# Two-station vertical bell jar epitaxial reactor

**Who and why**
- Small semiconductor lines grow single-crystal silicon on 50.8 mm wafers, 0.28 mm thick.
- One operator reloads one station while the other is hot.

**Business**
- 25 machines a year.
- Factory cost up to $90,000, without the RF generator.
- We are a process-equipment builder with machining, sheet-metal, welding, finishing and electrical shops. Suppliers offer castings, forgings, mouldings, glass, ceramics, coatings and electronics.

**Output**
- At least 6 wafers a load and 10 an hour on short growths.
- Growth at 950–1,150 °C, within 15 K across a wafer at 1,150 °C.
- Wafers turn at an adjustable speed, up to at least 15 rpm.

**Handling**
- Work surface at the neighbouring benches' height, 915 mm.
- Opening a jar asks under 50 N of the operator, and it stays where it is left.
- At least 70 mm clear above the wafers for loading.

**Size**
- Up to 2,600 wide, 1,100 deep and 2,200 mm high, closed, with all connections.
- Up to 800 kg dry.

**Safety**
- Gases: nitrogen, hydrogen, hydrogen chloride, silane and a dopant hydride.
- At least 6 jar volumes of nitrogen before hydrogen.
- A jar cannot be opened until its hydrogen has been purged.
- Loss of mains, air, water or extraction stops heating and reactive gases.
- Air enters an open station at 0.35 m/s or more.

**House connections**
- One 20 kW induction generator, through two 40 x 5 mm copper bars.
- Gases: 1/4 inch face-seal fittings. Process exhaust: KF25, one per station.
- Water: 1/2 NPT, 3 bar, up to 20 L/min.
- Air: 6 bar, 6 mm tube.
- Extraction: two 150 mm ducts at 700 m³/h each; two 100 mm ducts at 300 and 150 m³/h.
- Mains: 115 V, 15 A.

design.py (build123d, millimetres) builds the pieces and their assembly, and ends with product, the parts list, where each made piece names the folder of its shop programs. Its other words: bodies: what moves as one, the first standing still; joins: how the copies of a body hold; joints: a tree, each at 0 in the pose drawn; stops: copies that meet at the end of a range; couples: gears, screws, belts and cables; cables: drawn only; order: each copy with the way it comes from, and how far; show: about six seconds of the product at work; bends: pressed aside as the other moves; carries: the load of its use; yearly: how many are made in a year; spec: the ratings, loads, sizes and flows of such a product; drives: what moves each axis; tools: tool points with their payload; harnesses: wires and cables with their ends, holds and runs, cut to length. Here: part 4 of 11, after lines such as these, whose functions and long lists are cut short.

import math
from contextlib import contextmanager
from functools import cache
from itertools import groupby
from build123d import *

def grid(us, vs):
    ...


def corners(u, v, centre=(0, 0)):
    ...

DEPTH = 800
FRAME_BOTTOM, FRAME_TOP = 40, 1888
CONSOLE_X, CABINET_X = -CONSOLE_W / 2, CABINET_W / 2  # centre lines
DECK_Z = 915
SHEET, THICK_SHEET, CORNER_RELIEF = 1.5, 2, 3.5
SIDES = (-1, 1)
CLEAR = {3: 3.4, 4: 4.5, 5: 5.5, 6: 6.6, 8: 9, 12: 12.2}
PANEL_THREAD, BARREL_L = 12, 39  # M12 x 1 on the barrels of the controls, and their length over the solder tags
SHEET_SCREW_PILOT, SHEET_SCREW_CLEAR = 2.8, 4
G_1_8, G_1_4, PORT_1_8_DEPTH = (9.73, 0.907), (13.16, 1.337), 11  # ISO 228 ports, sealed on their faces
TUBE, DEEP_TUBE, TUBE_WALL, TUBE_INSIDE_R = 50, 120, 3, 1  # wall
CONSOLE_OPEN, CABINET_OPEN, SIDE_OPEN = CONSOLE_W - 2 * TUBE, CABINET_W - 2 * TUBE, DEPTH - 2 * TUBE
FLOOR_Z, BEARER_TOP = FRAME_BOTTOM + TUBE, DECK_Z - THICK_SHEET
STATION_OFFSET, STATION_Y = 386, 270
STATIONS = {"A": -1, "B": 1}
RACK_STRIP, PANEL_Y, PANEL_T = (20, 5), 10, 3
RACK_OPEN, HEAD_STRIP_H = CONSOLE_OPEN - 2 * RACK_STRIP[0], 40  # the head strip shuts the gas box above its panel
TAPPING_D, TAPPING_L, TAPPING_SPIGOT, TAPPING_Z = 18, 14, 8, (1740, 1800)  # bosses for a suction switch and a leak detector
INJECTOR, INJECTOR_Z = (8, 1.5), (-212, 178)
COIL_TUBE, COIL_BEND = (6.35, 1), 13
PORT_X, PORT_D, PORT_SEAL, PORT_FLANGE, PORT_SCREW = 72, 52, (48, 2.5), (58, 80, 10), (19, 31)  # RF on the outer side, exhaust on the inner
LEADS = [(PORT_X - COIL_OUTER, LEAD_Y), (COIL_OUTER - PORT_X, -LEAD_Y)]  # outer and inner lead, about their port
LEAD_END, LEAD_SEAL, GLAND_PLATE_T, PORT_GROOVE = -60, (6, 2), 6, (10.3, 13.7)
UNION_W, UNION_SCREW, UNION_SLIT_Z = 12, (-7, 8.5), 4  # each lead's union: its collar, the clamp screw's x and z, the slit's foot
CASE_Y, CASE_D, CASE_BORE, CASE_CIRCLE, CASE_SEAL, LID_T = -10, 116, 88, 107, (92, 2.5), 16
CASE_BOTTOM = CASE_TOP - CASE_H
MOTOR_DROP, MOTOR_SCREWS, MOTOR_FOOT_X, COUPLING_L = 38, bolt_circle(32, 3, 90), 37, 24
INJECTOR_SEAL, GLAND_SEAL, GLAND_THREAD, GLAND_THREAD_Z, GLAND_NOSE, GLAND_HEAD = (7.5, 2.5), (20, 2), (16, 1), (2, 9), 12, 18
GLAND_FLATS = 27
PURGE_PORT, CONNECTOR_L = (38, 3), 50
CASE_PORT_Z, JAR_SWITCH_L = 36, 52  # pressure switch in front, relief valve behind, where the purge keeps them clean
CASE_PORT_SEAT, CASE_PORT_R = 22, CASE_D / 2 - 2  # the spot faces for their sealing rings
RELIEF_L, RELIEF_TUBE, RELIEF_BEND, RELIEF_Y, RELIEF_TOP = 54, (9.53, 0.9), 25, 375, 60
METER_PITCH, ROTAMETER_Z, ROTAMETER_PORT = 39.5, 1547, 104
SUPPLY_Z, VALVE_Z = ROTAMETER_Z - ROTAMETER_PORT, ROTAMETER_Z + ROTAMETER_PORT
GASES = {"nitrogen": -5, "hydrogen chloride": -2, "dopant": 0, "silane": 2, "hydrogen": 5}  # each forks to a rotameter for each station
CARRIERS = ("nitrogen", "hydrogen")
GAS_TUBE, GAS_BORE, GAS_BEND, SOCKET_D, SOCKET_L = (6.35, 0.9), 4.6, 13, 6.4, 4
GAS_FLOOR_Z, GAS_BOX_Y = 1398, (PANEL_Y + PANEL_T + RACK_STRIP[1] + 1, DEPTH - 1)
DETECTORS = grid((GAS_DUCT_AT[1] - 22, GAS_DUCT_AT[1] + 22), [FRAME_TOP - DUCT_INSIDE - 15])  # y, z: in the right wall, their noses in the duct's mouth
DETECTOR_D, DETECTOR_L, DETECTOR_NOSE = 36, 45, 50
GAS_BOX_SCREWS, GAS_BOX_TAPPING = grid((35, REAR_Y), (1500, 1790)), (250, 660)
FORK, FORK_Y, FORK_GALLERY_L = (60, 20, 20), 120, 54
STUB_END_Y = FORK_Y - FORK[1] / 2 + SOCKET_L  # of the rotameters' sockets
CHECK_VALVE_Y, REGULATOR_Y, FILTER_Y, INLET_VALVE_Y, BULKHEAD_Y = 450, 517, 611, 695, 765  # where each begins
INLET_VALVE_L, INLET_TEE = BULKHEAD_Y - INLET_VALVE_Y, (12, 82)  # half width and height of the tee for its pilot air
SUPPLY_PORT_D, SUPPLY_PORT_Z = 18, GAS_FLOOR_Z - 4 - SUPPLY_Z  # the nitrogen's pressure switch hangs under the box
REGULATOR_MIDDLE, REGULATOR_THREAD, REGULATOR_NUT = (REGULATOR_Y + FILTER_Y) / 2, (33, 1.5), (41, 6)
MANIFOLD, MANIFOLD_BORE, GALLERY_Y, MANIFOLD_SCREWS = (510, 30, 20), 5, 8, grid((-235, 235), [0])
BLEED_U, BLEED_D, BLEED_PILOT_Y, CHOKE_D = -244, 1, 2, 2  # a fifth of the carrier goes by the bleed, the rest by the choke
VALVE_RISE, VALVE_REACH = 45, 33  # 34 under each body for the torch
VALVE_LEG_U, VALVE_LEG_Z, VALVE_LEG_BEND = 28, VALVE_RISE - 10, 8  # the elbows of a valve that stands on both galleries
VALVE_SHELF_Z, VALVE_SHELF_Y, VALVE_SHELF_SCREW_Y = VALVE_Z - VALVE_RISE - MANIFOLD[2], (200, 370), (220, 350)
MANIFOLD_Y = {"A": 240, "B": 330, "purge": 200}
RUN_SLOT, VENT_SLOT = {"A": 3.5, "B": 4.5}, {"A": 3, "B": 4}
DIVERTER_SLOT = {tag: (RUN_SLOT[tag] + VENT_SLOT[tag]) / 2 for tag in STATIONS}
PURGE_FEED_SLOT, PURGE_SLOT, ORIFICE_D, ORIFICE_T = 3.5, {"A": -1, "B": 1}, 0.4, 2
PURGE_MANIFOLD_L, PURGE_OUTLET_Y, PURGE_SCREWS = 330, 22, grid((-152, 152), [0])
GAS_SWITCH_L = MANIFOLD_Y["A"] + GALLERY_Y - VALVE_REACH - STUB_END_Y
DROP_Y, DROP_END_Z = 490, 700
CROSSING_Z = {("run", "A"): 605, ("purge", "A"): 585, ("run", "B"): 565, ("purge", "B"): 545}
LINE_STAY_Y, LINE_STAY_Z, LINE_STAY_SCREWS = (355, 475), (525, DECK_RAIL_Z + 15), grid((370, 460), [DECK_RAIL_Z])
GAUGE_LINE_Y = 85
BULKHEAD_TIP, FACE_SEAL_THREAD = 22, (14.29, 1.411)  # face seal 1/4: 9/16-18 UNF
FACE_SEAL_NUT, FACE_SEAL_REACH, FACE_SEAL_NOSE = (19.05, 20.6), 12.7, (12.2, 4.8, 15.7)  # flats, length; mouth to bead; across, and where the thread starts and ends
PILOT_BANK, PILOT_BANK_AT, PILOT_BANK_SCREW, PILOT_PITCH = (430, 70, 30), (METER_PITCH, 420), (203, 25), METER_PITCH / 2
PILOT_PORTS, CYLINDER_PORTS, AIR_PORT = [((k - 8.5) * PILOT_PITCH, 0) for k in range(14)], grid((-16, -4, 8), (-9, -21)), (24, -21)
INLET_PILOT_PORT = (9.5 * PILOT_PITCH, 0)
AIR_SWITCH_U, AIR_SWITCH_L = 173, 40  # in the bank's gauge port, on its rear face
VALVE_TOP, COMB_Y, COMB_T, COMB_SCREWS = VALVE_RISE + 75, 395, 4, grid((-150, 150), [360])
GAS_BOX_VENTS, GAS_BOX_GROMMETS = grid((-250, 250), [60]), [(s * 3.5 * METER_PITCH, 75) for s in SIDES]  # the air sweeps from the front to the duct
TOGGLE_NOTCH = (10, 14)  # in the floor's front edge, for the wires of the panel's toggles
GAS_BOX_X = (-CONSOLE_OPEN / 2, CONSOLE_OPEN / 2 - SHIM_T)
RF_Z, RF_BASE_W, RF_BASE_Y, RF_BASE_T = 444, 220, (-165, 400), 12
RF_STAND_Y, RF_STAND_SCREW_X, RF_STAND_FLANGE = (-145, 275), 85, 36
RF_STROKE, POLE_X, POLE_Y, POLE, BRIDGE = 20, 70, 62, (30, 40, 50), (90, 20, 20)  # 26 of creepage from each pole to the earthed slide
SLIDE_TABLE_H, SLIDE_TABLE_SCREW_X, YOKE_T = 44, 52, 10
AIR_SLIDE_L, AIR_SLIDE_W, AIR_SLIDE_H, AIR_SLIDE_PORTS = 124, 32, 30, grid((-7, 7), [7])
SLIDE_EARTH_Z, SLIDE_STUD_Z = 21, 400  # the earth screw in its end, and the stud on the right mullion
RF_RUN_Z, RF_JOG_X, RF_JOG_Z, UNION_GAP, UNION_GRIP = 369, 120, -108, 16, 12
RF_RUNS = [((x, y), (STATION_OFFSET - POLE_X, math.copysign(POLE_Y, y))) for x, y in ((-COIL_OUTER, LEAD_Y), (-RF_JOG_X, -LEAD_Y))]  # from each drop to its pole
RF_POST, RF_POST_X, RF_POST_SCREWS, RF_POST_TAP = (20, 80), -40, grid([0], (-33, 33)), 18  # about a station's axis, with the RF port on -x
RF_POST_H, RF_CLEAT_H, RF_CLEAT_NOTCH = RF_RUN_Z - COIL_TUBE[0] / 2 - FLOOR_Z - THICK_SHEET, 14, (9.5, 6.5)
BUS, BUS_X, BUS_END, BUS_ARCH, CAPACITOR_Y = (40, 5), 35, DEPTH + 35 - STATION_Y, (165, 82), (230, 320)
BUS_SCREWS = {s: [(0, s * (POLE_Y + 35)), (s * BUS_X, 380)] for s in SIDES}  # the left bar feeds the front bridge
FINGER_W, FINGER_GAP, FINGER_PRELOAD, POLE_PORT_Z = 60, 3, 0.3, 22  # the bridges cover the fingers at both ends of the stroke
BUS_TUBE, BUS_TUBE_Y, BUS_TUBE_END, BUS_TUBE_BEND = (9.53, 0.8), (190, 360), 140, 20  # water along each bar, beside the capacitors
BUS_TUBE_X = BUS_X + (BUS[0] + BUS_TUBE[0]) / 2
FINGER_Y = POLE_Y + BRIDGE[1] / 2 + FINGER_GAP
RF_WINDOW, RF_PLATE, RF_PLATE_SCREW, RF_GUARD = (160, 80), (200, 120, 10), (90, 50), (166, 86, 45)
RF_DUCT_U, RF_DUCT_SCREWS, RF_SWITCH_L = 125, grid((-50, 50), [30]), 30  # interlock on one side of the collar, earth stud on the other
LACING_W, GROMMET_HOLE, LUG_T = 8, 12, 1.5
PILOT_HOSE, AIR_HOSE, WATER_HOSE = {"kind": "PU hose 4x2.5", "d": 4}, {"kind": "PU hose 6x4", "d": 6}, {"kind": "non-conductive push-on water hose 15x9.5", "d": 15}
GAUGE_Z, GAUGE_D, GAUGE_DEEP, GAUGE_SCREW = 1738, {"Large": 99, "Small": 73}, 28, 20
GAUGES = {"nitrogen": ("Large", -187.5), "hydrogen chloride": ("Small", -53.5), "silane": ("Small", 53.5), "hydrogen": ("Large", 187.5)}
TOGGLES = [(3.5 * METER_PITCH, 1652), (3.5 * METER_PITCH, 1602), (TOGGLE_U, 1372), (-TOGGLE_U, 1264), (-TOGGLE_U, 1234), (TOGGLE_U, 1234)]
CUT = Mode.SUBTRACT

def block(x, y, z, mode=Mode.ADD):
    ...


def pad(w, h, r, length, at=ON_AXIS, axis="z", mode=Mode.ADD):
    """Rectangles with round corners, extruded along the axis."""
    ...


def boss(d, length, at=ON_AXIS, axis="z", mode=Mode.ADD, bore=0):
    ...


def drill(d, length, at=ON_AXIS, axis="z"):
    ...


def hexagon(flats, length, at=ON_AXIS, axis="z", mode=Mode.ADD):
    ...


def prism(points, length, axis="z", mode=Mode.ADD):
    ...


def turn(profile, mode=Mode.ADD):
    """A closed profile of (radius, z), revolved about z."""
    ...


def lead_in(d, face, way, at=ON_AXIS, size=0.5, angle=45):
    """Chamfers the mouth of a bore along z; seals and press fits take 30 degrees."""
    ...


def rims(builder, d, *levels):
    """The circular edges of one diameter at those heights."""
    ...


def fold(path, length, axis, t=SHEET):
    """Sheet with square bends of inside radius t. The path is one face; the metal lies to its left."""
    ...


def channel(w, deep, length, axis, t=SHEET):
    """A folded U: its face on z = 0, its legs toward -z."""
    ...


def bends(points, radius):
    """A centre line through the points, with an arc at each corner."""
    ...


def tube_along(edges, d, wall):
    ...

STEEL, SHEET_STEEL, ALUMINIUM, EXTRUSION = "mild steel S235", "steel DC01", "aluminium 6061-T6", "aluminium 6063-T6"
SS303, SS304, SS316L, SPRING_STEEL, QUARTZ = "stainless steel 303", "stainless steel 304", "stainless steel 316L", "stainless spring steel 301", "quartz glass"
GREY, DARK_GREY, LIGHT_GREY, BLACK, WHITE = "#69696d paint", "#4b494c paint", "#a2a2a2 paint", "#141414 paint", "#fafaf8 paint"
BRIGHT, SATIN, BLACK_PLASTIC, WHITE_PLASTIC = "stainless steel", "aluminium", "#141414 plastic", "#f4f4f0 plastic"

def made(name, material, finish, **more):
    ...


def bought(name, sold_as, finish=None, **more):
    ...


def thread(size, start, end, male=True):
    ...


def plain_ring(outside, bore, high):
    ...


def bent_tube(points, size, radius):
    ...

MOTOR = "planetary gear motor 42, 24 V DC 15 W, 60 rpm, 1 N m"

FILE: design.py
@bought("Gear motor", MOTOR, BLACK, grams=620, threads=[thread((4, 0.7), (u, v, 0), (u, v, -10), False) for u, v in MOTOR_SCREWS])
def make_gear_motor():
    with BuildPart() as motor:
        boss(42, (-45, 0))
        boss(40, (-105, -45))
        boss(15.9, (0, 2))
        drill(8.1, (-12, 2))
        drill(4, (-10, 0), MOTOR_SCREWS)
    return motor.part


@bought("Gear motor shaft", MOTOR, BRIGHT, grams=15)
def make_gear_motor_shaft():
    with BuildPart() as shaft:
        boss(8, (-12, 19))
        block((3.5, 4), 8, (6, 19), CUT)
    return shaft.part


@made("Injector gland", SS316L, BRIGHT, threads=[thread(GLAND_THREAD, *((0, 0, z) for z in GLAND_THREAD_Z))])
def make_injector_gland():
    """Its nose backs the injector's seal."""
    crest, root, (start, end) = GLAND_THREAD[0] / 2, GLAND_THREAD[0] / 2 - 0.8, GLAND_THREAD_Z
    with BuildPart() as gland:
        hexagon(GLAND_FLATS, (-GLAND_HEAD, 0))
        turn([(0, 0), (root, 0), (root, start), (crest, start), (crest, end - 0.8), (root, end), (root, GLAND_NOSE), (0, GLAND_NOSE)])
        drill(5, (-GLAND_HEAD, 0))
        drill(INJECTOR[0] + 0.2, (INJECTOR_Z[0] - CASE_BOTTOM, GLAND_NOSE))
        lead_in(INJECTOR[0] + 0.2, GLAND_NOSE, -1, size=0.3)
        drill(G_1_8[0], (-GLAND_HEAD, PORT_1_8_DEPTH - GLAND_HEAD))
    return gland.part


@bought("Line connector", "face seal 1/4 union, G 1/8 male with sealing ring to weld end 6.35", BRIGHT, material=SS316L, grams=55, threads=[thread(G_1_8, (0, 0, 0), (0, 0, 8))])
def make_line_connector():
    with BuildPart() as union:
        boss(G_1_8[0], (0, 8))
        hexagon(16, (-8, 0))
        boss(FACE_SEAL_THREAD[0], (-11, -8))
        hexagon(FACE_SEAL_NUT[0], (-11 - FACE_SEAL_NUT[1], -11))
        boss(GAS_TUBE[0], (-CONNECTOR_L, -11))
        drill(GAS_BORE, (-CONNECTOR_L, 8))
    return union.part


CASE_END = [thread(G_1_4, (0, 0, 0), (0, 0, -10))]


@bought("Jar switch", "diaphragm pressure switch, made between 10 and 70 mbar, 316 wetted, contact 24 V 1 A, G 1/4 with FKM sealing ring, with leads", BRIGHT, grams=160, threads=CASE_END)
def make_jar_switch():
    """Opens if the jar does not hold the exhaust valve's back pressure, or if the exhaust chokes."""
    with BuildPart() as switch:
        boss(G_1_4[0], (-10, 0))
        boss(18.5, (0, 4))
        hexagon(19, (4, 14))
        boss(44, (14, 28))
        boss(28, (28, JAR_SWITCH_L))
        drill(4, (-10, 14))
    return switch.part


@bought("Relief valve", "in-line relief valve, opens at 0.1 bar, G 1/4 with FKM sealing ring to compression end 9.53", BRIGHT, material=SS316L, grams=120, threads=CASE_END)
def make_relief_valve():
    with BuildPart() as valve:
        boss(G_1_4[0], (-10, RELIEF_L))
        boss(18.5, (0, 4))
        hexagon(22, (4, RELIEF_L - 8))
        hexagon(17, (RELIEF_L - 3, RELIEF_L + UNION_GRIP))
        drill(8, (-10, 20))
        drill(7.5, (24, RELIEF_L))
        drill(RELIEF_TUBE[0], (RELIEF_L, RELIEF_L + UNION_GRIP))
    return valve.part


@made("Relief tube", SS316L, BRIGHT)
def make_relief_tube():
    """Up through the deck into the exhaust plenum; about the station's axis."""
    z = CASE_BOTTOM + CASE_PORT_Z
    return bent_tube([(0, CASE_Y + CASE_PORT_R + RELIEF_L, z), (0, RELIEF_Y, z), (0, RELIEF_Y, RELIEF_TOP)], RELIEF_TUBE, RELIEF_BEND)


# ======== Gas panel: 316L, its sockets TIG welded on the bench and its butts orbitally, with unions at the filters, regulators, check valves and instruments
def gas_line(points):
    return bent_tube(points, GAS_TUBE, GAS_BEND)


def straight_line(y_from, y_to):
    with BuildPart() as line:
        boss(GAS_TUBE[0], (0, y_to - y_from), axis="y", bore=GAS_TUBE[0] - 2 * GAS_TUBE[1])
    return line.part


def regulator_points():
    return grid([slot * METER_PITCH for slot in GASES.values()], [REGULATOR_MIDDLE])


def manifold_screws(*tags):
    return [(u, MANIFOLD_Y[tag] + v) for tag in tags for u, v in MANIFOLD_SCREWS]

@made("Gas box", SS304, BRIGHT)
def make_gas_box():
    (left, right), high, floor = GAS_BOX_X, FRAME_TOP - TUBE - 1 - GAS_FLOOR_Z, (-SHEET, 0)
    with BuildPart() as box:
        fold([(left, high), (left, -SHEET), (right, -SHEET), (right, high)], GAS_BOX_Y, "y")
        block(RACK_OPEN - 2, (PANEL_Y + PANEL_T + 0.5, GAS_BOX_Y[0]), floor)  # the floor runs on between the rack strips, up to the panel
        pad(TOGGLE_NOTCH[0], 2 * TOGGLE_NOTCH[1], 4, floor, [(TOGGLES[0][0], PANEL_Y + PANEL_T)], mode=CUT)
        drill(CLEAR[5], CONSOLE_OPEN, [(y, z - GAS_FLOOR_Z) for y, z in GAS_BOX_SCREWS], "x")
        drill(SHEET_SCREW_PILOT, CONSOLE_OPEN, grid(VALVE_SHELF_SCREW_Y, [VALVE_SHELF_Z - 20 - GAS_FLOOR_Z]), "x")
        drill(CLEAR[PANEL_THREAD], (0, right), [(y, z - GAS_FLOOR_Z) for y, z in DETECTORS], "x")
        drill(REGULATOR_THREAD[0] + 0.5, floor, regulator_points())
        drill(SUPPLY_PORT_D + 1, floor, [(GASES["nitrogen"] * METER_PITCH, INLET_VALVE_Y + INLET_VALVE_L / 2)])
        drill(TAPPING_SPIGOT, floor, [GAS_BOX_TAPPING])
        drill(CLEAR[4], floor, [(u, MANIFOLD_Y["purge"] + v) for u, v in PURGE_SCREWS] + corners(*PILOT_BANK_SCREW, PILOT_BANK_AT))
        drill(22, floor, [(slot * METER_PITCH, DROP_Y) for slot in (*RUN_SLOT.values(), *PURGE_SLOT.values())])
        drill(32, floor, GAS_BOX_VENTS)
        drill(GROMMET_HOLE, floor, [*GAS_BOX_GROMMETS, (PILOT_BANK_AT[0] + INLET_PILOT_PORT[0], PILOT_BANK_AT[1])])
        pad(len(PILOT_PORTS) * PILOT_PITCH, 20, 5, floor, [(0, PILOT_BANK_AT[1])], mode=CUT)
    return box.part


def gas_detector():
    """The moulded housing insulates its four terminals from each other and from the gas box."""
    with BuildPart() as detector:
        boss(DETECTOR_D, (0, DETECTOR_L))
        chamfer(rims(detector, DETECTOR_D, DETECTOR_L), 2)
        boss(PANEL_THREAD, (-12, 0))
        boss(10, (-DETECTOR_NOSE, -12))  # ends in a sintered flame trap
    return detector.part


DETECTOR_THREAD = [thread((PANEL_THREAD, 1), (0, 0, 0), (0, 0, -12))]


@bought("Hydrogen detector", "semiconductor hydrogen detector 24 V 1 W, contact opens at 100 ppm, M12 nose", "#8a8d90 plastic", material="PA6", grams=70, threads=DETECTOR_THREAD)
def make_hydrogen_detector():
    """In the box's 2500 L/min of air, a leak of 0.25 L/min trips it."""
    return gas_detector()


@bought("Toxic gas detector", "two-cell electrochemical gas detector 24 V 1 W, contact opens at 2 ppm of hydrogen chloride or 0.3 ppm of hydrides, M12 nose", "#c9a227 plastic",
        material="PA6", grams=80, threads=DETECTOR_THREAD)
def make_toxic_gas_detector():
    """A leak of 5 mL/min of hydrogen chloride trips it, or 1 of silane or the dopant's hydride."""
    return gas_detector()


@made("Valve shelf", SS304, BRIGHT)
def make_valve_shelf():
    """The box's thin walls spring apart to take it."""
    left, right = GAS_BOX_X[0] + SHEET, GAS_BOX_X[1] - SHEET
    with BuildPart() as shelf:
        fold([(right, -30), (right, 0), (left, 0), (left, -30)], VALVE_SHELF_Y, "y", THICK_SHEET)
        drill(SHEET_SCREW_CLEAR, CONSOLE_OPEN, grid(VALVE_SHELF_SCREW_Y, [-20]), "x")
        drill(CLEAR[4], (-THICK_SHEET, 0), manifold_screws(*STATIONS))
        drill(SHEET_SCREW_PILOT, (-THICK_SHEET, 0), COMB_SCREWS)
    return shelf.part


def comb_u(tag, slot):
    """Each pilot hose rises beside the line of its valve; a diverter's, between its two outlets."""
    side = 0 if slot == DIVERTER_SLOT[tag] else 1 if slot > DIVERTER_SLOT[tag] else STATIONS[tag]
    return slot * METER_PITCH + side * PILOT_PITCH / 2


@made("Hose comb", "acetal (POM)", BLACK_PLASTIC)
def make_hose_comb():
    with BuildPart() as comb:
        pad(480, 55, 4, (0, COMB_T), [(0, (COMB_Y + COMB_SCREWS[0][1]) / 2)])
        drill(SHEET_SCREW_CLEAR, (0, COMB_T), COMB_SCREWS)
        drill(PILOT_HOSE["d"], (0, COMB_T), [(comb_u(tag, slot), COMB_Y) for tag in STATIONS for slot in (*valve_slots(tag), DIVERTER_SLOT[tag])])
    return comb.part


def fork_block(mouth):
    """Its gallery is drilled from the end on that side."""
    (long, half, _), branches = (size / 2 for size in FORK), [(s * METER_PITCH / 2, 0) for s in SIDES]
    with BuildPart() as fork:
        block(*FORK)
        drill(MANIFOLD_BORE, (mouth * long, mouth * (long - FORK_GALLERY_L)), axis="x")
        drill(GAS_BORE, (-half, 0), branches, "y")
        drill(GAS_BORE, (0, half), axis="y")
        drill(4, (0, half))
        drill(SOCKET_D, (-half, SOCKET_L - half), branches, "y")
        drill(SOCKET_D, (half - SOCKET_L, half), axis="y")
        drill(SOCKET_D, (half - SOCKET_L, half))
        drill(SOCKET_D, (mouth * long, mouth * (long - SOCKET_L)), axis="x")
    return fork.part


@made("Fork block", SS316L, BRIGHT)
def make_fork_block():
    return fork_block(1)


@made("Hydrogen fork", SS316L, BRIGHT)
def make_hydrogen_fork():
    return fork_block(-1)


@made("Weld plug", SS316L, BRIGHT)
def make_weld_plug():
    return plain_ring(GAS_TUBE[0], 0, SOCKET_L + 2)


def valve_slots(tag):
    return [slot + STATIONS[tag] / 2 for slot in GASES.values()]


def gallery_y(gas):
    return GALLERY_Y if gas in CARRIERS else -GALLERY_Y


def valve_legs(slot):
    """The left one stands on the rear gallery, the right one on the front gallery."""
    return [(slot * METER_PITCH + s * VALVE_LEG_U, -s * GALLERY_Y) for s in SIDES]


def manifold_ports(tag):
    if tag in STATIONS:
        return [(slot * METER_PITCH, gallery_y(gas)) for gas, slot in zip(GASES, valve_slots(tag))] + valve_legs(DIVERTER_SLOT[tag])
    return [(s * PURGE_FEED_SLOT * METER_PITCH, -s * GALLERY_Y) for s in SIDES] + [leg for slot in PURGE_SLOT.values() for leg in valve_legs(slot)]


def galleries(tag):
    """Each as the end that it is drilled from, its y and its depth; it stops just past its last port."""
    long, rear_mouth = (MANIFOLD[0], 1) if tag in STATIONS else (PURGE_MANIFOLD_L, -1)
    courses = [(s, s * rear_mouth * GALLERY_Y) for s in SIDES]
    ports = manifold_ports(tag) + [(BLEED_U, GALLERY_Y)] * (tag in STATIONS)
    return [(s, y, round(long / 2 + 4 + max(-s * u for u, v in ports if v == y))) for s, y in courses]


def gallery_bar(tag, long, fixings, choked=()):
    """A bar with two gun-drilled galleries, and a socket on top for each weld end."""
    _, wide, high = MANIFOLD
    block(long, wide, (0, high))
    for s, y, deep in galleries(tag):
        drill(MANIFOLD_BORE, (s * long / 2, s * (long / 2 - deep)), [(y, high / 2)], "x")
        drill(SOCKET_D, (s * long / 2, s * (long / 2 - SOCKET_L)), [(y, high / 2)], "x")
    for port in manifold_ports(tag):
        drill(CHOKE_D if port in choked else GAS_BORE, (high / 2, high), [port])
    drill(SOCKET_D, (high - SOCKET_L, high), manifold_ports(tag))
    drill(4, (0, 10), fixings)


def manifold(tag):
    """The carrier fills the rear gallery and goes on to the jar by a choke. The bleed lets some into the head of the front gallery,
    where it sweeps each reactant's port in turn, and takes the reactants to the diverter."""
    face, level = -MANIFOLD[1] / 2, [(BLEED_U, MANIFOLD[2] / 2)]
    with BuildPart() as bar:
        gallery_bar(tag, MANIFOLD[0], MANIFOLD_SCREWS, valve_legs(DIVERTER_SLOT[tag])[:1])
        drill(SOCKET_D, (face, face + SOCKET_L), level, "y")
        drill(GAS_BORE, (face, BLEED_PILOT_Y), level, "y")
        drill(BLEED_D, (BLEED_PILOT_Y, GALLERY_Y), level, "y")
    return bar.part


@made("Manifold A", SS316L, BRIGHT)
def make_manifold_a():
    return manifold("A")


@made("Manifold B", SS316L, BRIGHT)
def make_manifold_b():
    return manifold("B")


@made("Purge manifold", SS316L, BRIGHT)
def make_purge_manifold():
    """Nitrogen from the left along the rear, hydrogen from the right along the front. Each station's valve stands on both."""
    with BuildPart() as bar:
        gallery_bar("purge", PURGE_MANIFOLD_L, PURGE_SCREWS)
    return bar.part


@made("Purge orifice", SS316L, BRIGHT)
def make_purge_orifice():
    """Passes about 4 L/min of nitrogen at 2 bar."""
    return plain_ring(GAS_TUBE[0], ORIFICE_D, ORIFICE_T)


def valve_body(z, y=0):
    """Body, bonnet and air cylinder over a seat at that place."""
    block(28, (y - 14, y + 14), (z - 11, z + 13))
    hexagon(24, (z + 13, z + 35), [(0, y)])
    boss(37, (z + 35, z + VALVE_TOP - VALVE_RISE), [(0, y)])


def bellows_valve():  # in one piece with its seat open
    """Angle pattern: one weld end below, one toward -y."""
    with BuildPart() as valve:
        valve_body(VALVE_RISE)
        drill(5, (VALVE_TOP - 7, VALVE_TOP))  # pilot air
        boss(GAS_TUBE[0], (-SOCKET_L, VALVE_RISE))
        boss(GAS_TUBE[0], (-VALVE_REACH, 0), [(0, VALVE_RISE)], "y")
        drill(GAS_BORE, (-SOCKET_L, VALVE_RISE))
        drill(12, (VALVE_RISE - 4, VALVE_RISE + 4))
        drill(GAS_BORE, (-VALVE_REACH, 0), [(0, VALVE_RISE)], "y")
    return valve.part


@bought("Gas valve", "air-operated bellows valve, normally shut, weld ends 6.35, 10 bar", BRIGHT, material=SS316L, grams=320)
def make_gas_valve():
    return bellows_valve()


@bought("Fail-open valve", "air-operated bellows valve, normally open, weld ends 6.35, 10 bar", BRIGHT, material=SS316L, grams=320)
def make_fail_open_valve():
    return bellows_valve()


def straddling_valve():
    """A body with an elbow at each side, whose socket joints lie in the open."""
    valve_body(VALVE_RISE)
    block(28, 28, (VALVE_LEG_Z - 6, VALVE_RISE))
    drill(5, (VALVE_TOP - 7, VALVE_TOP))  # pilot air
    for u, y in valve_legs(0):
        side = math.copysign(14, u)
        tube_along(bends([(side, y, VALVE_LEG_Z), (u, y, VALVE_LEG_Z), (u, y, -SOCKET_L)], VALVE_LEG_BEND), *GAS_TUBE)
        drill(4, (side, side / 2), [(y, VALVE_LEG_Z)], "x")


@bought("Purge valve", "air-operated three-way bellows valve, left inlet open without air, elbow weld ends 6.35, 10 bar", BRIGHT, material=SS316L, grams=400)
def make_purge_valve():  # in one piece, standing on nitrogen
    outlet = [(0, VALVE_RISE)]
    with BuildPart() as valve:
        straddling_valve()
        boss(12, (0, PURGE_OUTLET_Y + SOCKET_L), outlet, "y")
        drill(4, (-14, 0), [(GALLERY_Y, VALVE_LEG_Z)], "x")
        drill(GAS_BORE, (VALVE_LEG_Z - 3, VALVE_RISE + 3), [(0, GALLERY_Y)])
        drill(4, (GALLERY_Y, PURGE_OUTLET_Y), outlet, "y")
        drill(SOCKET_D, (PURGE_OUTLET_Y - ORIFICE_T, PURGE_OUTLET_Y + SOCKET_L), outlet, "y")
    return valve.part


@bought("Diverter valve", "air-operated four-port vent-run bellows valve, to run without air, weld ends 6.35, 10 bar", BRIGHT, material=SS316L, grams=420)
def make_diverter_valve():  # in one piece, standing on run
    """The carrier always flows through it to the jar. The reactants join it, or go to the vent on the left."""
    u = METER_PITCH / 4
    with BuildPart() as valve:
        straddling_valve()
        boss(GAS_TUBE[0], (14, VALVE_REACH), grid((-u, u), [VALVE_RISE]), "y")
        drill(4, (-14, u), [(GALLERY_Y, VALVE_LEG_Z)], "x")
        drill(5, (VALVE_LEG_Z - 3, VALVE_RISE + 3), grid([u], (-GALLERY_Y, GALLERY_Y)))
        drill(GAS_BORE, (-GALLERY_Y, VALVE_REACH), grid((-u, u), [VALVE_RISE]), "y")
    return valve.part


def face_seal_nut():
    """Face seal 1/4 female, its bead at y = 0, looking toward -y."""
    hexagon(FACE_SEAL_NUT[0], (-FACE_SEAL_REACH, FACE_SEAL_NUT[1] - FACE_SEAL_REACH), axis="y")
    drill(FACE_SEAL_THREAD[0], (-FACE_SEAL_REACH, 0), axis="y")


def compression_end(floor, way, axis="y"):
    """The nut over a socket for gas tube."""
    hexagon(14, (floor - 3 * way, floor + UNION_GRIP * way), axis=axis)
    drill(GAS_TUBE[0], (floor, floor + UNION_GRIP * way), axis=axis)


def in_line(length, body_d):
    """A body on the y axis that ends in a face seal 1/4 male."""
    nose, start, end = FACE_SEAL_NOSE
    boss(nose, (0, length), axis="y")
    boss(FACE_SEAL_THREAD[0], (length - end, length - start), axis="y")
    hexagon(body_d, (19, length - end), axis="y")
    drill(GAS_BORE, (0, length), axis="y")


def male_thread(length):
    return thread(FACE_SEAL_THREAD, *((0, length - back, 0) for back in FACE_SEAL_NOSE[1:]))


NUT_THREAD = thread(FACE_SEAL_THREAD, (0, -2, 0), (0, -FACE_SEAL_REACH, 0), False)


@bought("Inlet valve", "air-operated bellows valve, normally shut, weld end 6.35 to face seal 1/4 female, 10 bar, with push-in tee 4", BRIGHT, material=SS316L, grams=350, threads=[NUT_THREAD])
def make_inlet_valve():  # in one piece with its seat open
    """Shuts its gas off ahead of every union, gauge and glass tube. The last tee of the row is plugged."""
    middle, (reach, high) = INLET_VALVE_L / 2, INLET_TEE
    with BuildPart() as valve:
        valve_body(0, middle)
        boss(8, (0, high), [(0, middle)])
        boss(10, 2 * reach, [(middle, high)], "x")
        boss(GAS_TUBE[0], (0, INLET_VALVE_L), axis="y")
        face_seal_nut()
        drill(GAS_BORE, (0, INLET_VALVE_L), axis="y")
        drill(PILOT_HOSE["d"], 2 * reach, [(middle, high)], "x")
    return valve.part


@bought("Inlet gland", "tee gland with nut, weld end 6.35 to face seal 1/4 female, branch G 1/8", BRIGHT, material=SS316L, grams=130,
        threads=[NUT_THREAD, thread(G_1_8, *((0, INLET_VALVE_L / 2, SUPPLY_PORT_Z + z) for z in (0, PORT_1_8_DEPTH)), False)])
def make_inlet_gland():
    """Nitrogen is never shut off."""
    branch = [(0, INLET_VALVE_L / 2)]
    with BuildPart() as gland:
        boss(GAS_TUBE[0], (0, INLET_VALVE_L), axis="y")
        boss(SUPPLY_PORT_D, (SUPPLY_PORT_Z, 8), branch)
        face_seal_nut()
        drill(GAS_BORE, (0, INLET_VALVE_L), axis="y")
        drill(3, (SUPPLY_PORT_Z, 0), branch)
        drill(G_1_8[0], (SUPPLY_PORT_Z, SUPPLY_PORT_Z + PORT_1_8_DEPTH), branch)
    return gland.part


def gas_flow_switch():
    with BuildPart() as switch:
        boss(11, (0, GAS_SWITCH_L), axis="y")
        block(20, (20, GAS_SWITCH_L - 20), (-20, 10))
        compression_end(0, -1)
        compression_end(GAS_SWITCH_L, 1)
        drill(GAS_BORE, (0, GAS_SWITCH_L), axis="y")
    return switch.part


@bought("Nitrogen switch", "in-line gas flow switch, makes above 15 L/min, reed contact 24 V, compression ends 6.35, with leads", BRIGHT, material=SS316L, grams=150)
def make_nitrogen_switch():
    """15 L/min are seven jar volumes in five minutes."""
    return gas_flow_switch()


@bought("Hydrogen switch", "in-line gas flow switch, makes above 8 L/min of hydrogen, sealed reed contact 24 V 1 A, compression ends 6.35, with leads", BRIGHT, material=SS316L, grams=150)
def make_hydrogen_switch():
    return gas_flow_switch()


@bought("Check valve", "check valve, face seal 1/4 male to compression end 6.35, opens at 0.1 bar", BRIGHT, material=SS316L, grams=90, threads=[male_thread(REGULATOR_Y - CHECK_VALVE_Y)])
def make_check_valve():
    with BuildPart() as valve:
        compression_end(0, -1)
        in_line(REGULATOR_Y - CHECK_VALVE_Y, 20)
    return valve.part


@bought("Gas filter", "in-line sintered filter 0.5 micron, face seal 1/4 male to female", BRIGHT, material=SS316L, grams=110, threads=[NUT_THREAD, male_thread(INLET_VALVE_Y - FILTER_Y)])
def make_gas_filter():
    with BuildPart() as gas_filter:
        face_seal_nut()
        in_line(INLET_VALVE_Y - FILTER_Y, 22)
    return gas_filter.part


@bought("Regulator", "diaphragm pressure regulator 0 to 4 bar, panel mounting, sealed bonnet, face seal 1/4 male to female", BRIGHT, material=SS316L, grams=950,
        threads=[thread(REGULATOR_THREAD, *((0, REGULATOR_MIDDLE - REGULATOR_Y, GAS_FLOOR_Z - SUPPLY_Z - z) for z in (0, 12))), NUT_THREAD, male_thread(FILTER_Y - REGULATOR_Y)])
def make_regulator():
    """Its bonnet hangs through the gas box's floor, so that it is set with the box shut and the gas on."""
    middle, foot = [(0, REGULATOR_MIDDLE - REGULATOR_Y)], GAS_FLOOR_Z - SUPPLY_Z
    with BuildPart() as regulator:
        boss(50, (foot, 20), middle)
        boss(REGULATOR_THREAD[0], (foot - 12, foot), middle)
        boss(26, (foot - 40, foot), middle)
        boss(31, (foot - 62, foot - 40), middle)  # knob
        face_seal_nut()
        in_line(FILTER_Y - REGULATOR_Y, 16)
    return regulator.part


@bought("Regulator nut", "panel nut M33 x 1.5", BRIGHT, material=SS304, grams=22, threads=[thread(REGULATOR_THREAD, (0, 0, 0), (0, 0, REGULATOR_NUT[1]), False)])
def make_regulator_nut():
    flats, high = REGULATOR_NUT
    with BuildPart() as nut:
        hexagon(flats, (0, high))
        drill(REGULATOR_THREAD[0], (0, high))
    return nut.part


@bought("Gas bulkhead", "bulkhead connector, face seal 1/4 male to weld end 6.35", BRIGHT, material=SS316L, grams=55,
        threads=[thread((PANEL_THREAD, 1), (0, 0, 0), (0, 0, -12)), thread(FACE_SEAL_THREAD, (0, 0, BULKHEAD_TIP - 4.8), (0, 0, BULKHEAD_TIP - 15.7))])
def make_gas_bulkhead():
    tip, end = BULKHEAD_TIP, BULKHEAD_Y - DEPTH - THICK_SHEET
    with BuildPart() as connector:
        turn([(0, end), (GAS_TUBE[0] / 2, end), (GAS_TUBE[0] / 2, -12), (6, -12), (6, 0), (7.145, 0), (7.145, tip - 4.8), (6.1, tip - 4.8), (6.1, tip - 0.4),
              (4.5, tip - 0.4), (4.1, tip), (3.75, tip), (3.35, tip - 0.4), (0, tip - 0.4)])
        hexagon(19, (0, tip - 15.7))
        drill(GAS_BORE, (end, tip))
    return connector.part


@bought("Bulkhead cap", "face seal 1/4 cap", BRIGHT, material=SS316L, grams=25, threads=[thread(FACE_SEAL_THREAD, (0, 0, -2), (0, 0, -14), False)])
def make_bulkhead_cap():
    """Keeps a port clean until the house line takes its place."""
    with BuildPart() as cap:
        hexagon(19, (-14, 6))
        drill(FACE_SEAL_THREAD[0], (-14, 0))
    return cap.part


GAUGE_PORT_Y = PILOT_BANK[1] / 2, PILOT_BANK[1] / 2 - PORT_1_8_DEPTH


@bought("Pilot valve bank", "solenoid valve manifold, 19 stations (15 single, 3 bistable, 1 blanked), 24 V 1 W each, 7 bar", SATIN, grams=1900,
        threads=[*(thread((4, 0.7), (u, v, 0), (u, v, -11), False) for u, v in corners(*PILOT_BANK_SCREW)),
                 thread(G_1_8, *((AIR_SWITCH_U, y, -PILOT_BANK[2] / 2) for y in GAUGE_PORT_Y), False)])
def make_pilot_valve_bank():
    """Its solenoids hang outside the gas box. Fifteen ports look up into the box; the supply and the cylinders' ports are at the right end."""
    long, wide, high = PILOT_BANK
    with BuildPart() as bank:
        block(long, wide, (-high, 0))
        pad(PILOT_PITCH - 2, wide - 6, 1, (-2 * high, -high), [(INLET_PILOT_PORT[0] - k * PILOT_PITCH, 0) for k in range(19)])
        pad(39, 8, 2, (-wide / 2 - 6, 0), [(long / 2 - 55, -high / 2)], "y")  # D-sub 25
        drill(4, (-11, 0), corners(*PILOT_BANK_SCREW))
        drill(PILOT_HOSE["d"], (-12, 0), [*PILOT_PORTS, INLET_PILOT_PORT])
        drill(PILOT_HOSE["d"], (long / 2 - 12, long / 2), CYLINDER_PORTS, "x")
        drill(AIR_HOSE["d"], (long / 2 - 12, long / 2), [AIR_PORT], "x")
        drill(G_1_8[0], GAUGE_PORT_Y, [(AIR_SWITCH_U, -high / 2)], "y")
    return bank.part


@bought("Air switch", "pressure switch 1 to 10 bar, opens below 5.5 bar, contact 24 V 1 A, G 1/8 with sealing ring", BLACK_PLASTIC, material="PA6", grams=40,
        threads=[thread(G_1_8, (0, 0, 0), (0, 0, -8))])
def make_air_switch():
    """The supply is 6 bar; this stops the run before the jar locks or the changeover's contacts lose their force."""
    with BuildPart() as switch:
        boss(G_1_8[0], (-8, 0))
        hexagon(22, (0, 14))
        boss(21, (14, AIR_SWITCH_L))
        chamfer(rims(switch, 21, AIR_SWITCH_L), 1)
        drill(3, (-8, 8))
    return switch.part


@bought("Supply switch", "pressure switch 1 to 10 bar, stainless diaphragm, opens below 3 bar, contact 24 V 1 A, G 1/8 with sealing ring", BLACK_PLASTIC, material="PA6", grams=55,
        threads=[thread(G_1_8, (0, 0, 0), (0, 0, -8))])
def make_supply_switch():
    """Ahead of the nitrogen's regulator: it ends the run while there is still pressure to purge with."""
    with BuildPart() as switch:
        add(make_air_switch())
    return switch.part


@made("Supply tube", SS316L, BRIGHT)
def make_supply_tube():
    return straight_line(FORK_Y + FORK[1] / 2 - SOCKET_L, CHECK_VALVE_Y)


@made("Meter tube A", SS316L, BRIGHT)
def make_meter_tube_a():
    return straight_line(STUB_END_Y, MANIFOLD_Y["A"] - GALLERY_Y - VALVE_REACH)


@made("Meter tube B", SS316L, BRIGHT)
def make_meter_tube_b():
    return straight_line(STUB_END_Y, MANIFOLD_Y["B"] - GALLERY_Y - VALVE_REACH)


@made("Carrier tube", SS316L, BRIGHT)
def make_carrier_tube():
    return straight_line(MANIFOLD_Y["A"], MANIFOLD_Y["B"])


def purge_feed(s):
    """From the inner end of the fork on that side, and down into its gallery."""
    x, y = -s * (GASES["hydrogen"] - PURGE_FEED_SLOT) * METER_PITCH, MANIFOLD_Y["purge"] - s * GALLERY_Y - FORK_Y
    return gas_line([(-s * (FORK[0] / 2 - SOCKET_L), 0, 0), (x, 0, 0), (x, y, 0), (x, y, GAS_FLOOR_Z + MANIFOLD[2] - SOCKET_L - SUPPLY_Z)])


@made("Nitrogen feed", SS316L, BRIGHT)
def make_nitrogen_feed():
    return purge_feed(-1)


@made("Hydrogen feed", SS316L, BRIGHT)
def make_hydrogen_feed():
    return purge_feed(1)


def gauge_line(gas):
    """From the top of a fork, between its pair of meter tubes, to the back of the gauge."""
    shift, top = GAUGES[gas][1] - GASES[gas] * METER_PITCH, GAUGE_Z - SUPPLY_Z
    return gas_line([(0, 0, FORK[2] / 2 - SOCKET_L), (0, 0, top - 80), (shift, 0, top - 35), (shift, 0, top), (shift, GAUGE_LINE_Y - FORK_Y, top)])


@made("Nitrogen gauge line", SS316L, BRIGHT)
def make_nitrogen_gauge_line():
    return gauge_line("nitrogen")


@made("Hydrogen chloride gauge line", SS316L, BRIGHT)
def make_hydrogen_chloride_gauge_line():
    return gauge_line("hydrogen chloride")


@made("Silane gauge line", SS316L, BRIGHT)
def make_silane_gauge_line():
    return gauge_line("silane")


@made("Hydrogen gauge line", SS316L, BRIGHT)
def make_hydrogen_gauge_line():
    return gauge_line("hydrogen")


def drop_line(y, z):
    return gas_line([(0, 0, 0), (0, DROP_Y - y, 0), (0, DROP_Y - y, DROP_END_Z - z)])


@made("Run drop A", SS316L, BRIGHT)
def make_run_drop_a():
    return drop_line(MANIFOLD_Y["A"] + VALVE_REACH, VALVE_Z)


@made("Run drop B", SS316L, BRIGHT)
def make_run_drop_b():
    return drop_line(MANIFOLD_Y["B"] + VALVE_REACH, VALVE_Z)


@made("Purge drop", SS316L, BRIGHT)
def make_purge_drop():
    return drop_line(MANIFOLD_Y["purge"] + PURGE_OUTLET_Y, GAS_FLOOR_Z + MANIFOLD[2] + VALVE_RISE)


def vent_line(tag):
    y, fall = MANIFOLD_Y[tag] + VALVE_REACH, SUPPLY_Z - VALVE_Z
    return gas_line([(0, 0, 0), (0, DROP_Y - y, 0), (0, DROP_Y - y, fall), (0, BULKHEAD_Y - y, fall)])


@made("Vent line A", SS316L, BRIGHT)
def make_vent_line_a():
    return vent_line("A")


@made("Vent line B", SS316L, BRIGHT)
def make_vent_line_b():
    return vent_line("B")


def drop_x(kind, tag):
    return CONSOLE_X + (RUN_SLOT if kind == "run" else PURGE_SLOT)[tag] * METER_PITCH


def crossing(kind, tag):
    """The corners of a line from the foot of its drop in the console, under the deck, and up to the gear case."""
    x, low = CABINET_X + STATIONS[tag] * STATION_OFFSET - drop_x(kind, tag), CROSSING_Z[kind, tag] - DROP_END_Z
    u, y, under = (0, 0, GLAND_HEAD) if kind == "run" else (*PURGE_PORT, 0)
    x, y, top = x + u, STATION_Y + y - DROP_Y, DECK_Z + CASE_BOTTOM - under - CONNECTOR_L - DROP_END_Z
    return [(0, 0, 0), (0, 0, low), (x, y, low), (x, y, top)]


@made("Run line A", SS316L, BRIGHT)
def make_run_line_a():
    return gas_line(crossing("run", "A"))


@made("Run line B", SS316L, BRIGHT)
def make_run_line_b():
    return gas_line(crossing("run", "B"))


@made("Purge line A", SS316L, BRIGHT)
def make_purge_line_a():
    return gas_line(crossing("purge", "A"))


@made("Purge line B", SS316L, BRIGHT)
def make_purge_line_b():
    return gas_line(crossing("purge", "B"))


@made("Line stay", "acetal (POM)", BLACK_PLASTIC)
def make_line_stay():
    """Hangs from the deck's left rail, and carries the four lines in slots that open to the rear."""
    through, wide = (0, COMB_T), LINE_STAY_Y[1] - LINE_STAY_Y[0]
    with BuildPart() as stay:
        pad(wide, LINE_STAY_Z[1] - LINE_STAY_Z[0], 6, through, [(sum(LINE_STAY_Y) / 2, sum(LINE_STAY_Z) / 2)])
        for line, z in CROSSING_Z.items():
            run_x, run_y, _ = crossing(*line)[-1]
            y = DROP_Y + run_y * (TUBE - drop_x(*line)) / run_x
            pad(wide, 7, 3, through, [(round(y) - 6 + wide / 2, z)], mode=CUT)
        drill(CLEAR[5], through, LINE_STAY_SCREWS)
    return stay.part


# ======== RF changeover: an air slide presses two bridges against the poles of one coil
def bus_screws():
    return BUS_SCREWS[-1] + BUS_SCREWS[1] + grid((-BUS_X, BUS_X), CAPACITOR_Y)


def pole_screws():
    return [(u, v + s * 13) for u, v in corners(POLE_X, POLE_Y) for s in SIDES]


@made("Switch base", "G10 laminate", "#9aa86a plastic")
def make_switch_base():
    through = (-RF_BASE_T, 0)
    with BuildPart() as base:
        pad(RF_BASE_W, RF_BASE_Y[1] - RF_BASE_Y[0], 6, through, [(0, sum(RF_BASE_Y) / 2)])
        drill(15, through, corners(POLE_X, POLE_Y))
        drill(CLEAR[5], through, pole_screws() + grid((-SLIDE_TABLE_SCREW_X, SLIDE_TABLE_SCREW_X), [0]))
        drill(5, through, grid((-RF_STAND_SCREW_X, RF_STAND_SCREW_X), RF_STAND_Y))
        drill(CLEAR[6], through, bus_screws())
    return base.part


@made("Switch stand", SHEET_STEEL, GREY)
def make_switch_stand():
    high, reach = RF_Z - RF_BASE_T - FLOOR_Z - THICK_SHEET, RF_STAND_FLANGE / 2
    fixings = grid((-RF_STAND_SCREW_X, RF_STAND_SCREW_X), [0])
    with BuildPart() as stand:
        fold([(-reach, 0), (reach, 0), (reach, high), (-reach, high)], RF_BASE_W - 20, "x", THICK_SHEET)
        drill(CLEAR[4], (0, THICK_SHEET), fixings)
        drill(CLEAR[5], (high - THICK_SHEET, high), fixings)
    return stand.part


@made("Pole block", "copper ETP", "silver")
def make_pole_block():
    """A fixed contact, its face toward -x. The coil's water comes up its line and leaves at the back."""
    with BuildPart() as pole:
        block(POLE[0], POLE[1], (0, POLE[2]))
        drill(6, (0, POLE_PORT_Z))
        drill(G_1_8[0], (0, PORT_1_8_DEPTH))
        drill(G_1_4[0], (-4, POLE[0] / 2), [(0, POLE_PORT_Z)], "x")
        drill(5, (0, 12), grid([0], (-13, 13)))
    return pole.part


@made("Contact bridge", "copper ETP", "silver")
def make_contact_bridge():
    with BuildPart() as bridge:
        block(BRIDGE[0], BRIDGE[1], (-BRIDGE[2], 0))
        drill(4, (-11, 0), grid((-12, 12), [0]))
    return bridge.part


@made("Bridge yoke", "G10 laminate", "#9aa86a plastic")
def make_bridge_yoke():
    with BuildPart() as yoke:
        pad(40, 2 * POLE_Y + BRIDGE[1], 4, (0, YOKE_T))
        drill(CLEAR[4], (0, YOKE_T), grid((-12, 12), (-POLE_Y, 0, POLE_Y)))
    return yoke.part


AIR_SLIDE = "pneumatic slide table cylinder, bore 25, stroke 30, with reed switches"


@bought("Air slide", AIR_SLIDE, SATIN, grams=420,
        threads=[*(thread((5, 0.8), (s * SLIDE_TABLE_SCREW_X, 0, 0), (s * SLIDE_TABLE_SCREW_X, 0, 11), False) for s in SIDES),
                 thread((4, 0.7), (AIR_SLIDE_L / 2, 0, SLIDE_EARTH_Z), (AIR_SLIDE_L / 2 - 10, 0, SLIDE_EARTH_Z), False)])
def make_air_slide():
    with BuildPart() as slide:
        block(AIR_SLIDE_L, AIR_SLIDE_W, (0, AIR_SLIDE_H))
        prism([(y, AIR_SLIDE_H + z) for y, z in ((-5, 0), (5, 0), (7, 4), (-7, 4))], AIR_SLIDE_L, "x")
        drill(5, (0, 11), grid((-SLIDE_TABLE_SCREW_X, SLIDE_TABLE_SCREW_X), [0]))
        drill(5, (-AIR_SLIDE_L / 2, 5 - AIR_SLIDE_L / 2), AIR_SLIDE_PORTS, "x")
        drill(4, (AIR_SLIDE_L / 2 - 10, AIR_SLIDE_L / 2), [(0, SLIDE_EARTH_Z)], "x")
    return slide.part


@bought("Air slide table", AIR_SLIDE, BRIGHT, grams=120, threads=[thread((4, 0.7), (u, 0, SLIDE_TABLE_H), (u, 0, SLIDE_TABLE_H - 8), False) for u in (-12, 12)])
def make_air_slide_table():
    with BuildPart() as table:
        block(60, AIR_SLIDE_W, (AIR_SLIDE_H + 0.3, SLIDE_TABLE_H))
        prism([(y, AIR_SLIDE_H + z) for y, z in ((-5.05, 0), (5.05, 0), (7.1, 4.05), (-7.1, 4.05))], 60, "x", CUT)
        drill(4, (SLIDE_TABLE_H - 8, SLIDE_TABLE_H), grid((-12, 12), [0]))
    return table.part


def bus_bar(side, path, jog):
    """Folded from the flat; between the two y of its jog it shifts from the centre line to its side, and narrows from its finger strip's width."""
    wide, t = BUS
    course = [(0, -BUS_END, FINGER_W), (0, jog[0], FINGER_W), (side * BUS_X, jog[1], wide), (side * BUS_X, BUS_END, wide)]
    with BuildPart() as bar:
        fold([*path, (BUS_END, 0)], 2 * BUS_X + wide, "x", t)
        prism([(x + s * w / 2, y) for s in SIDES for x, y, w in course[::s]], RF_BASE_W, mode=Mode.INTERSECT)
        drill(CLEAR[6], (0, t), BUS_SCREWS[side] + grid([side * BUS_X], CAPACITOR_Y))
        drill(CLEAR[8], (0, t), [(side * BUS_X, BUS_END - 15)])  # the generator's line
    return bar.part


@made("Front bus bar", "copper ETP", "silver")
def make_front_bus_bar():
    """Arches over the yoke."""
    return bus_bar(-1, [(-FINGER_Y - 36, 0), (-FINGER_Y, 0), (-FINGER_Y, BUS_ARCH[1]), BUS_ARCH, (BUS_ARCH[0], 0)], (50, 110))


@made("Rear bus bar", "copper ETP", "silver")
def make_rear_bus_bar():
    return bus_bar(1, [(FINGER_Y, POLE[2]), (FINGER_Y, 0)], (108, 150))

@made("Bus tube", "copper", "copper")
def make_bus_tube():
    """Soldered along a bar's edge; a base plate's water passes through it first."""
    reach, half = BUS_TUBE_END - BUS_TUBE_X, (BUS_TUBE_Y[1] - BUS_TUBE_Y[0]) / 2
    return bent_tube([(reach, -half, 0), (0, -half, 0), (0, half, 0), (reach, half, 0)], BUS_TUBE, BUS_TUBE_BEND)


@bought("Finger strip", "RF contact finger strip 60 x 28 x 0.7, 420 A, beryllium copper, silver plated", "silver", material="beryllium copper", flexible=True)
def make_finger_strip():
    """Fifteen fingers, 34 mm2 in all, each pressing with 2.5 N."""
    t, crown = 0.7, FINGER_GAP + FINGER_PRELOAD
    bow = [(-23, t), (-16, t), (-1, crown), (1, crown), (5, 2.2)]
    with BuildPart() as strip:
        prism(bow + [(v, z - t) for v, z in bow[::-1]], FINGER_W, "x")
        with Locations([(4 * k - 26, -5) for k in range(14)]):
            block(0.8, 22, (0, crown), CUT)
    return strip.part


@bought("Tank capacitor", "conduction-cooled RF power capacitor 0.2 uF, 1200 V, 200 A", "#d8d2c0 plastic", grams=750,
        threads=[thread((6, 1), (s * BUS_X, 0, 0), (s * BUS_X, 0, 11), False) for s in SIDES])
def make_tank_capacitor():
    with BuildPart() as capacitor:
        pad(24, 60, 3, (0, 62), grid((-BUS_X, BUS_X), [0]))
        block(2 * BUS_X, 68, (6, 68))
        drill(6, (0, 11), grid((-BUS_X, BUS_X), [0]))
    return capacitor.part


@bought("Lead union", "induction coil connector 6.35, slit clamp and O-ring to compression end, silvered brass", "brass", material="brass CW617N", grams=45,
        threads=[thread((3, 0.5), *((UNION_SCREW[0], y, UNION_SCREW[1]) for y in (0.5, UNION_W / 2)), False)])
def make_lead_union():
    """Slackened, it leaves the lead plain, so that the coil draws out through its feedthrough."""
    lug = UNION_SCREW[0] - 4
    with BuildPart() as union:
        boss(11, (-UNION_GAP, 0))
        for span in ((-UNION_GAP - UNION_GRIP, -UNION_GAP), (3 - UNION_GAP, -3)):
            hexagon(14, span)
        block((lug, UNION_W / 2), UNION_W, (0, UNION_GRIP))
        block((lug, 0), 1, (UNION_SLIT_Z, UNION_GRIP), CUT)
        block((lug, 0), UNION_W, (UNION_SLIT_Z, UNION_SLIT_Z + 1), CUT)
        drill(3, UNION_W, [UNION_SCREW], "y")
        drill(CLEAR[3], (-UNION_W / 2, 0), [UNION_SCREW], "y")
        drill(4.8, (-UNION_GAP, 0))
        drill(COIL_TUBE[0], (0, UNION_GRIP))
        drill(COIL_TUBE[0], (-UNION_GAP - UNION_GRIP, -UNION_GAP))
    return union.part


@bought("Pole connector", "compression connector 6.35 to G 1/8 with sealing ring, brass", "brass", material="brass CW617N", grams=25, threads=[thread(G_1_8, (0, 0, 0), (0, 0, 8))])
def make_pole_connector():
    with BuildPart() as connector:
        boss(G_1_8[0], (0, 8))
        hexagon(12, (-UNION_GAP - UNION_GRIP, 0))
        drill(4.8, (-UNION_GAP, 8))
        drill(COIL_TUBE[0], (-UNION_GAP - UNION_GRIP, -UNION_GAP))
    return connector.part


def rf_line(start, drop, pole):
    """From a coil lead, down past the drive, and up into its pole; about the station's axis, with the RF port on -x."""
    low = RF_RUN_Z - DECK_Z
    return bent_tube([*start, (*drop, low), (*pole, low), (*pole, RF_Z - UNION_GAP - DECK_Z)], COIL_TUBE, GAS_BEND)


@made("Outer RF line", "copper", "copper")
def make_outer_rf_line():
    return rf_line([(LEADS[0][0] - PORT_X, LEADS[0][1], LEAD_END - UNION_GAP)], *RF_RUNS[0])


@made("Inner RF line", "copper", "copper")
def make_inner_rf_line():
    x, y = LEADS[1][0] - PORT_X, LEADS[1][1]
    return rf_line([(x, y, LEAD_END - UNION_GAP), (x, y, RF_JOG_Z), (-RF_JOG_X, y, RF_JOG_Z)], *RF_RUNS[1])


@made("RF post", "G10 laminate", "#9aa86a plastic")
def make_rf_post():
    """Carries a station's two lines where they turn toward the changeover."""
    with BuildPart() as post:
        block(*RF_POST, (0, RF_POST_H))
        drill(5, (0, RF_POST_TAP), RF_POST_SCREWS)
        drill(5, (RF_POST_H - RF_POST_TAP, RF_POST_H), RF_POST_SCREWS)
    return post.part


@made("RF cleat", "G10 laminate", "#9aa86a plastic")
def make_rf_cleat():
    with BuildPart() as cleat:
        block(*RF_POST, (0, RF_CLEAT_H))
        with Locations([(0, y + (pole_y - y) * (RF_POST_X - x) / (pole_x - x)) for (x, y), (pole_x, pole_y) in RF_RUNS]):
            block(RF_POST[0], RF_CLEAT_NOTCH[0], (0, RF_CLEAT_NOTCH[1]), CUT)
        drill(CLEAR[5], (0, RF_CLEAT_H), RF_POST_SCREWS)
    return cleat.part


@made("RF window", "G10 laminate", "#9aa86a plastic")
def make_rf_window():
    with BuildPart() as plate:
        pad(RF_PLATE[0], RF_PLATE[1], 6, (-RF_PLATE[2], 0))
        pad(BUS[0] + 6, BUS[1] + 2, 2.5, (-RF_PLATE[2], 0), grid((-BUS_X, BUS_X), [0]), mode=CUT)
        drill(5, (-RF_PLATE[2], 0), corners(*RF_PLATE_SCREW))
    return plate.part


@made("RF guard", SHEET_STEEL, GREY)
def make_rf_guard():
    """Half of the collar to which the generator's duct is screwed."""
    with BuildPart() as guard:
        channel(RF_GUARD[0], RF_GUARD[1] / 2, (0, RF_GUARD[2]), "y")
        drill(SHEET_SCREW_PILOT, (-SHEET, 0), RF_DUCT_SCREWS)
    return guard.part
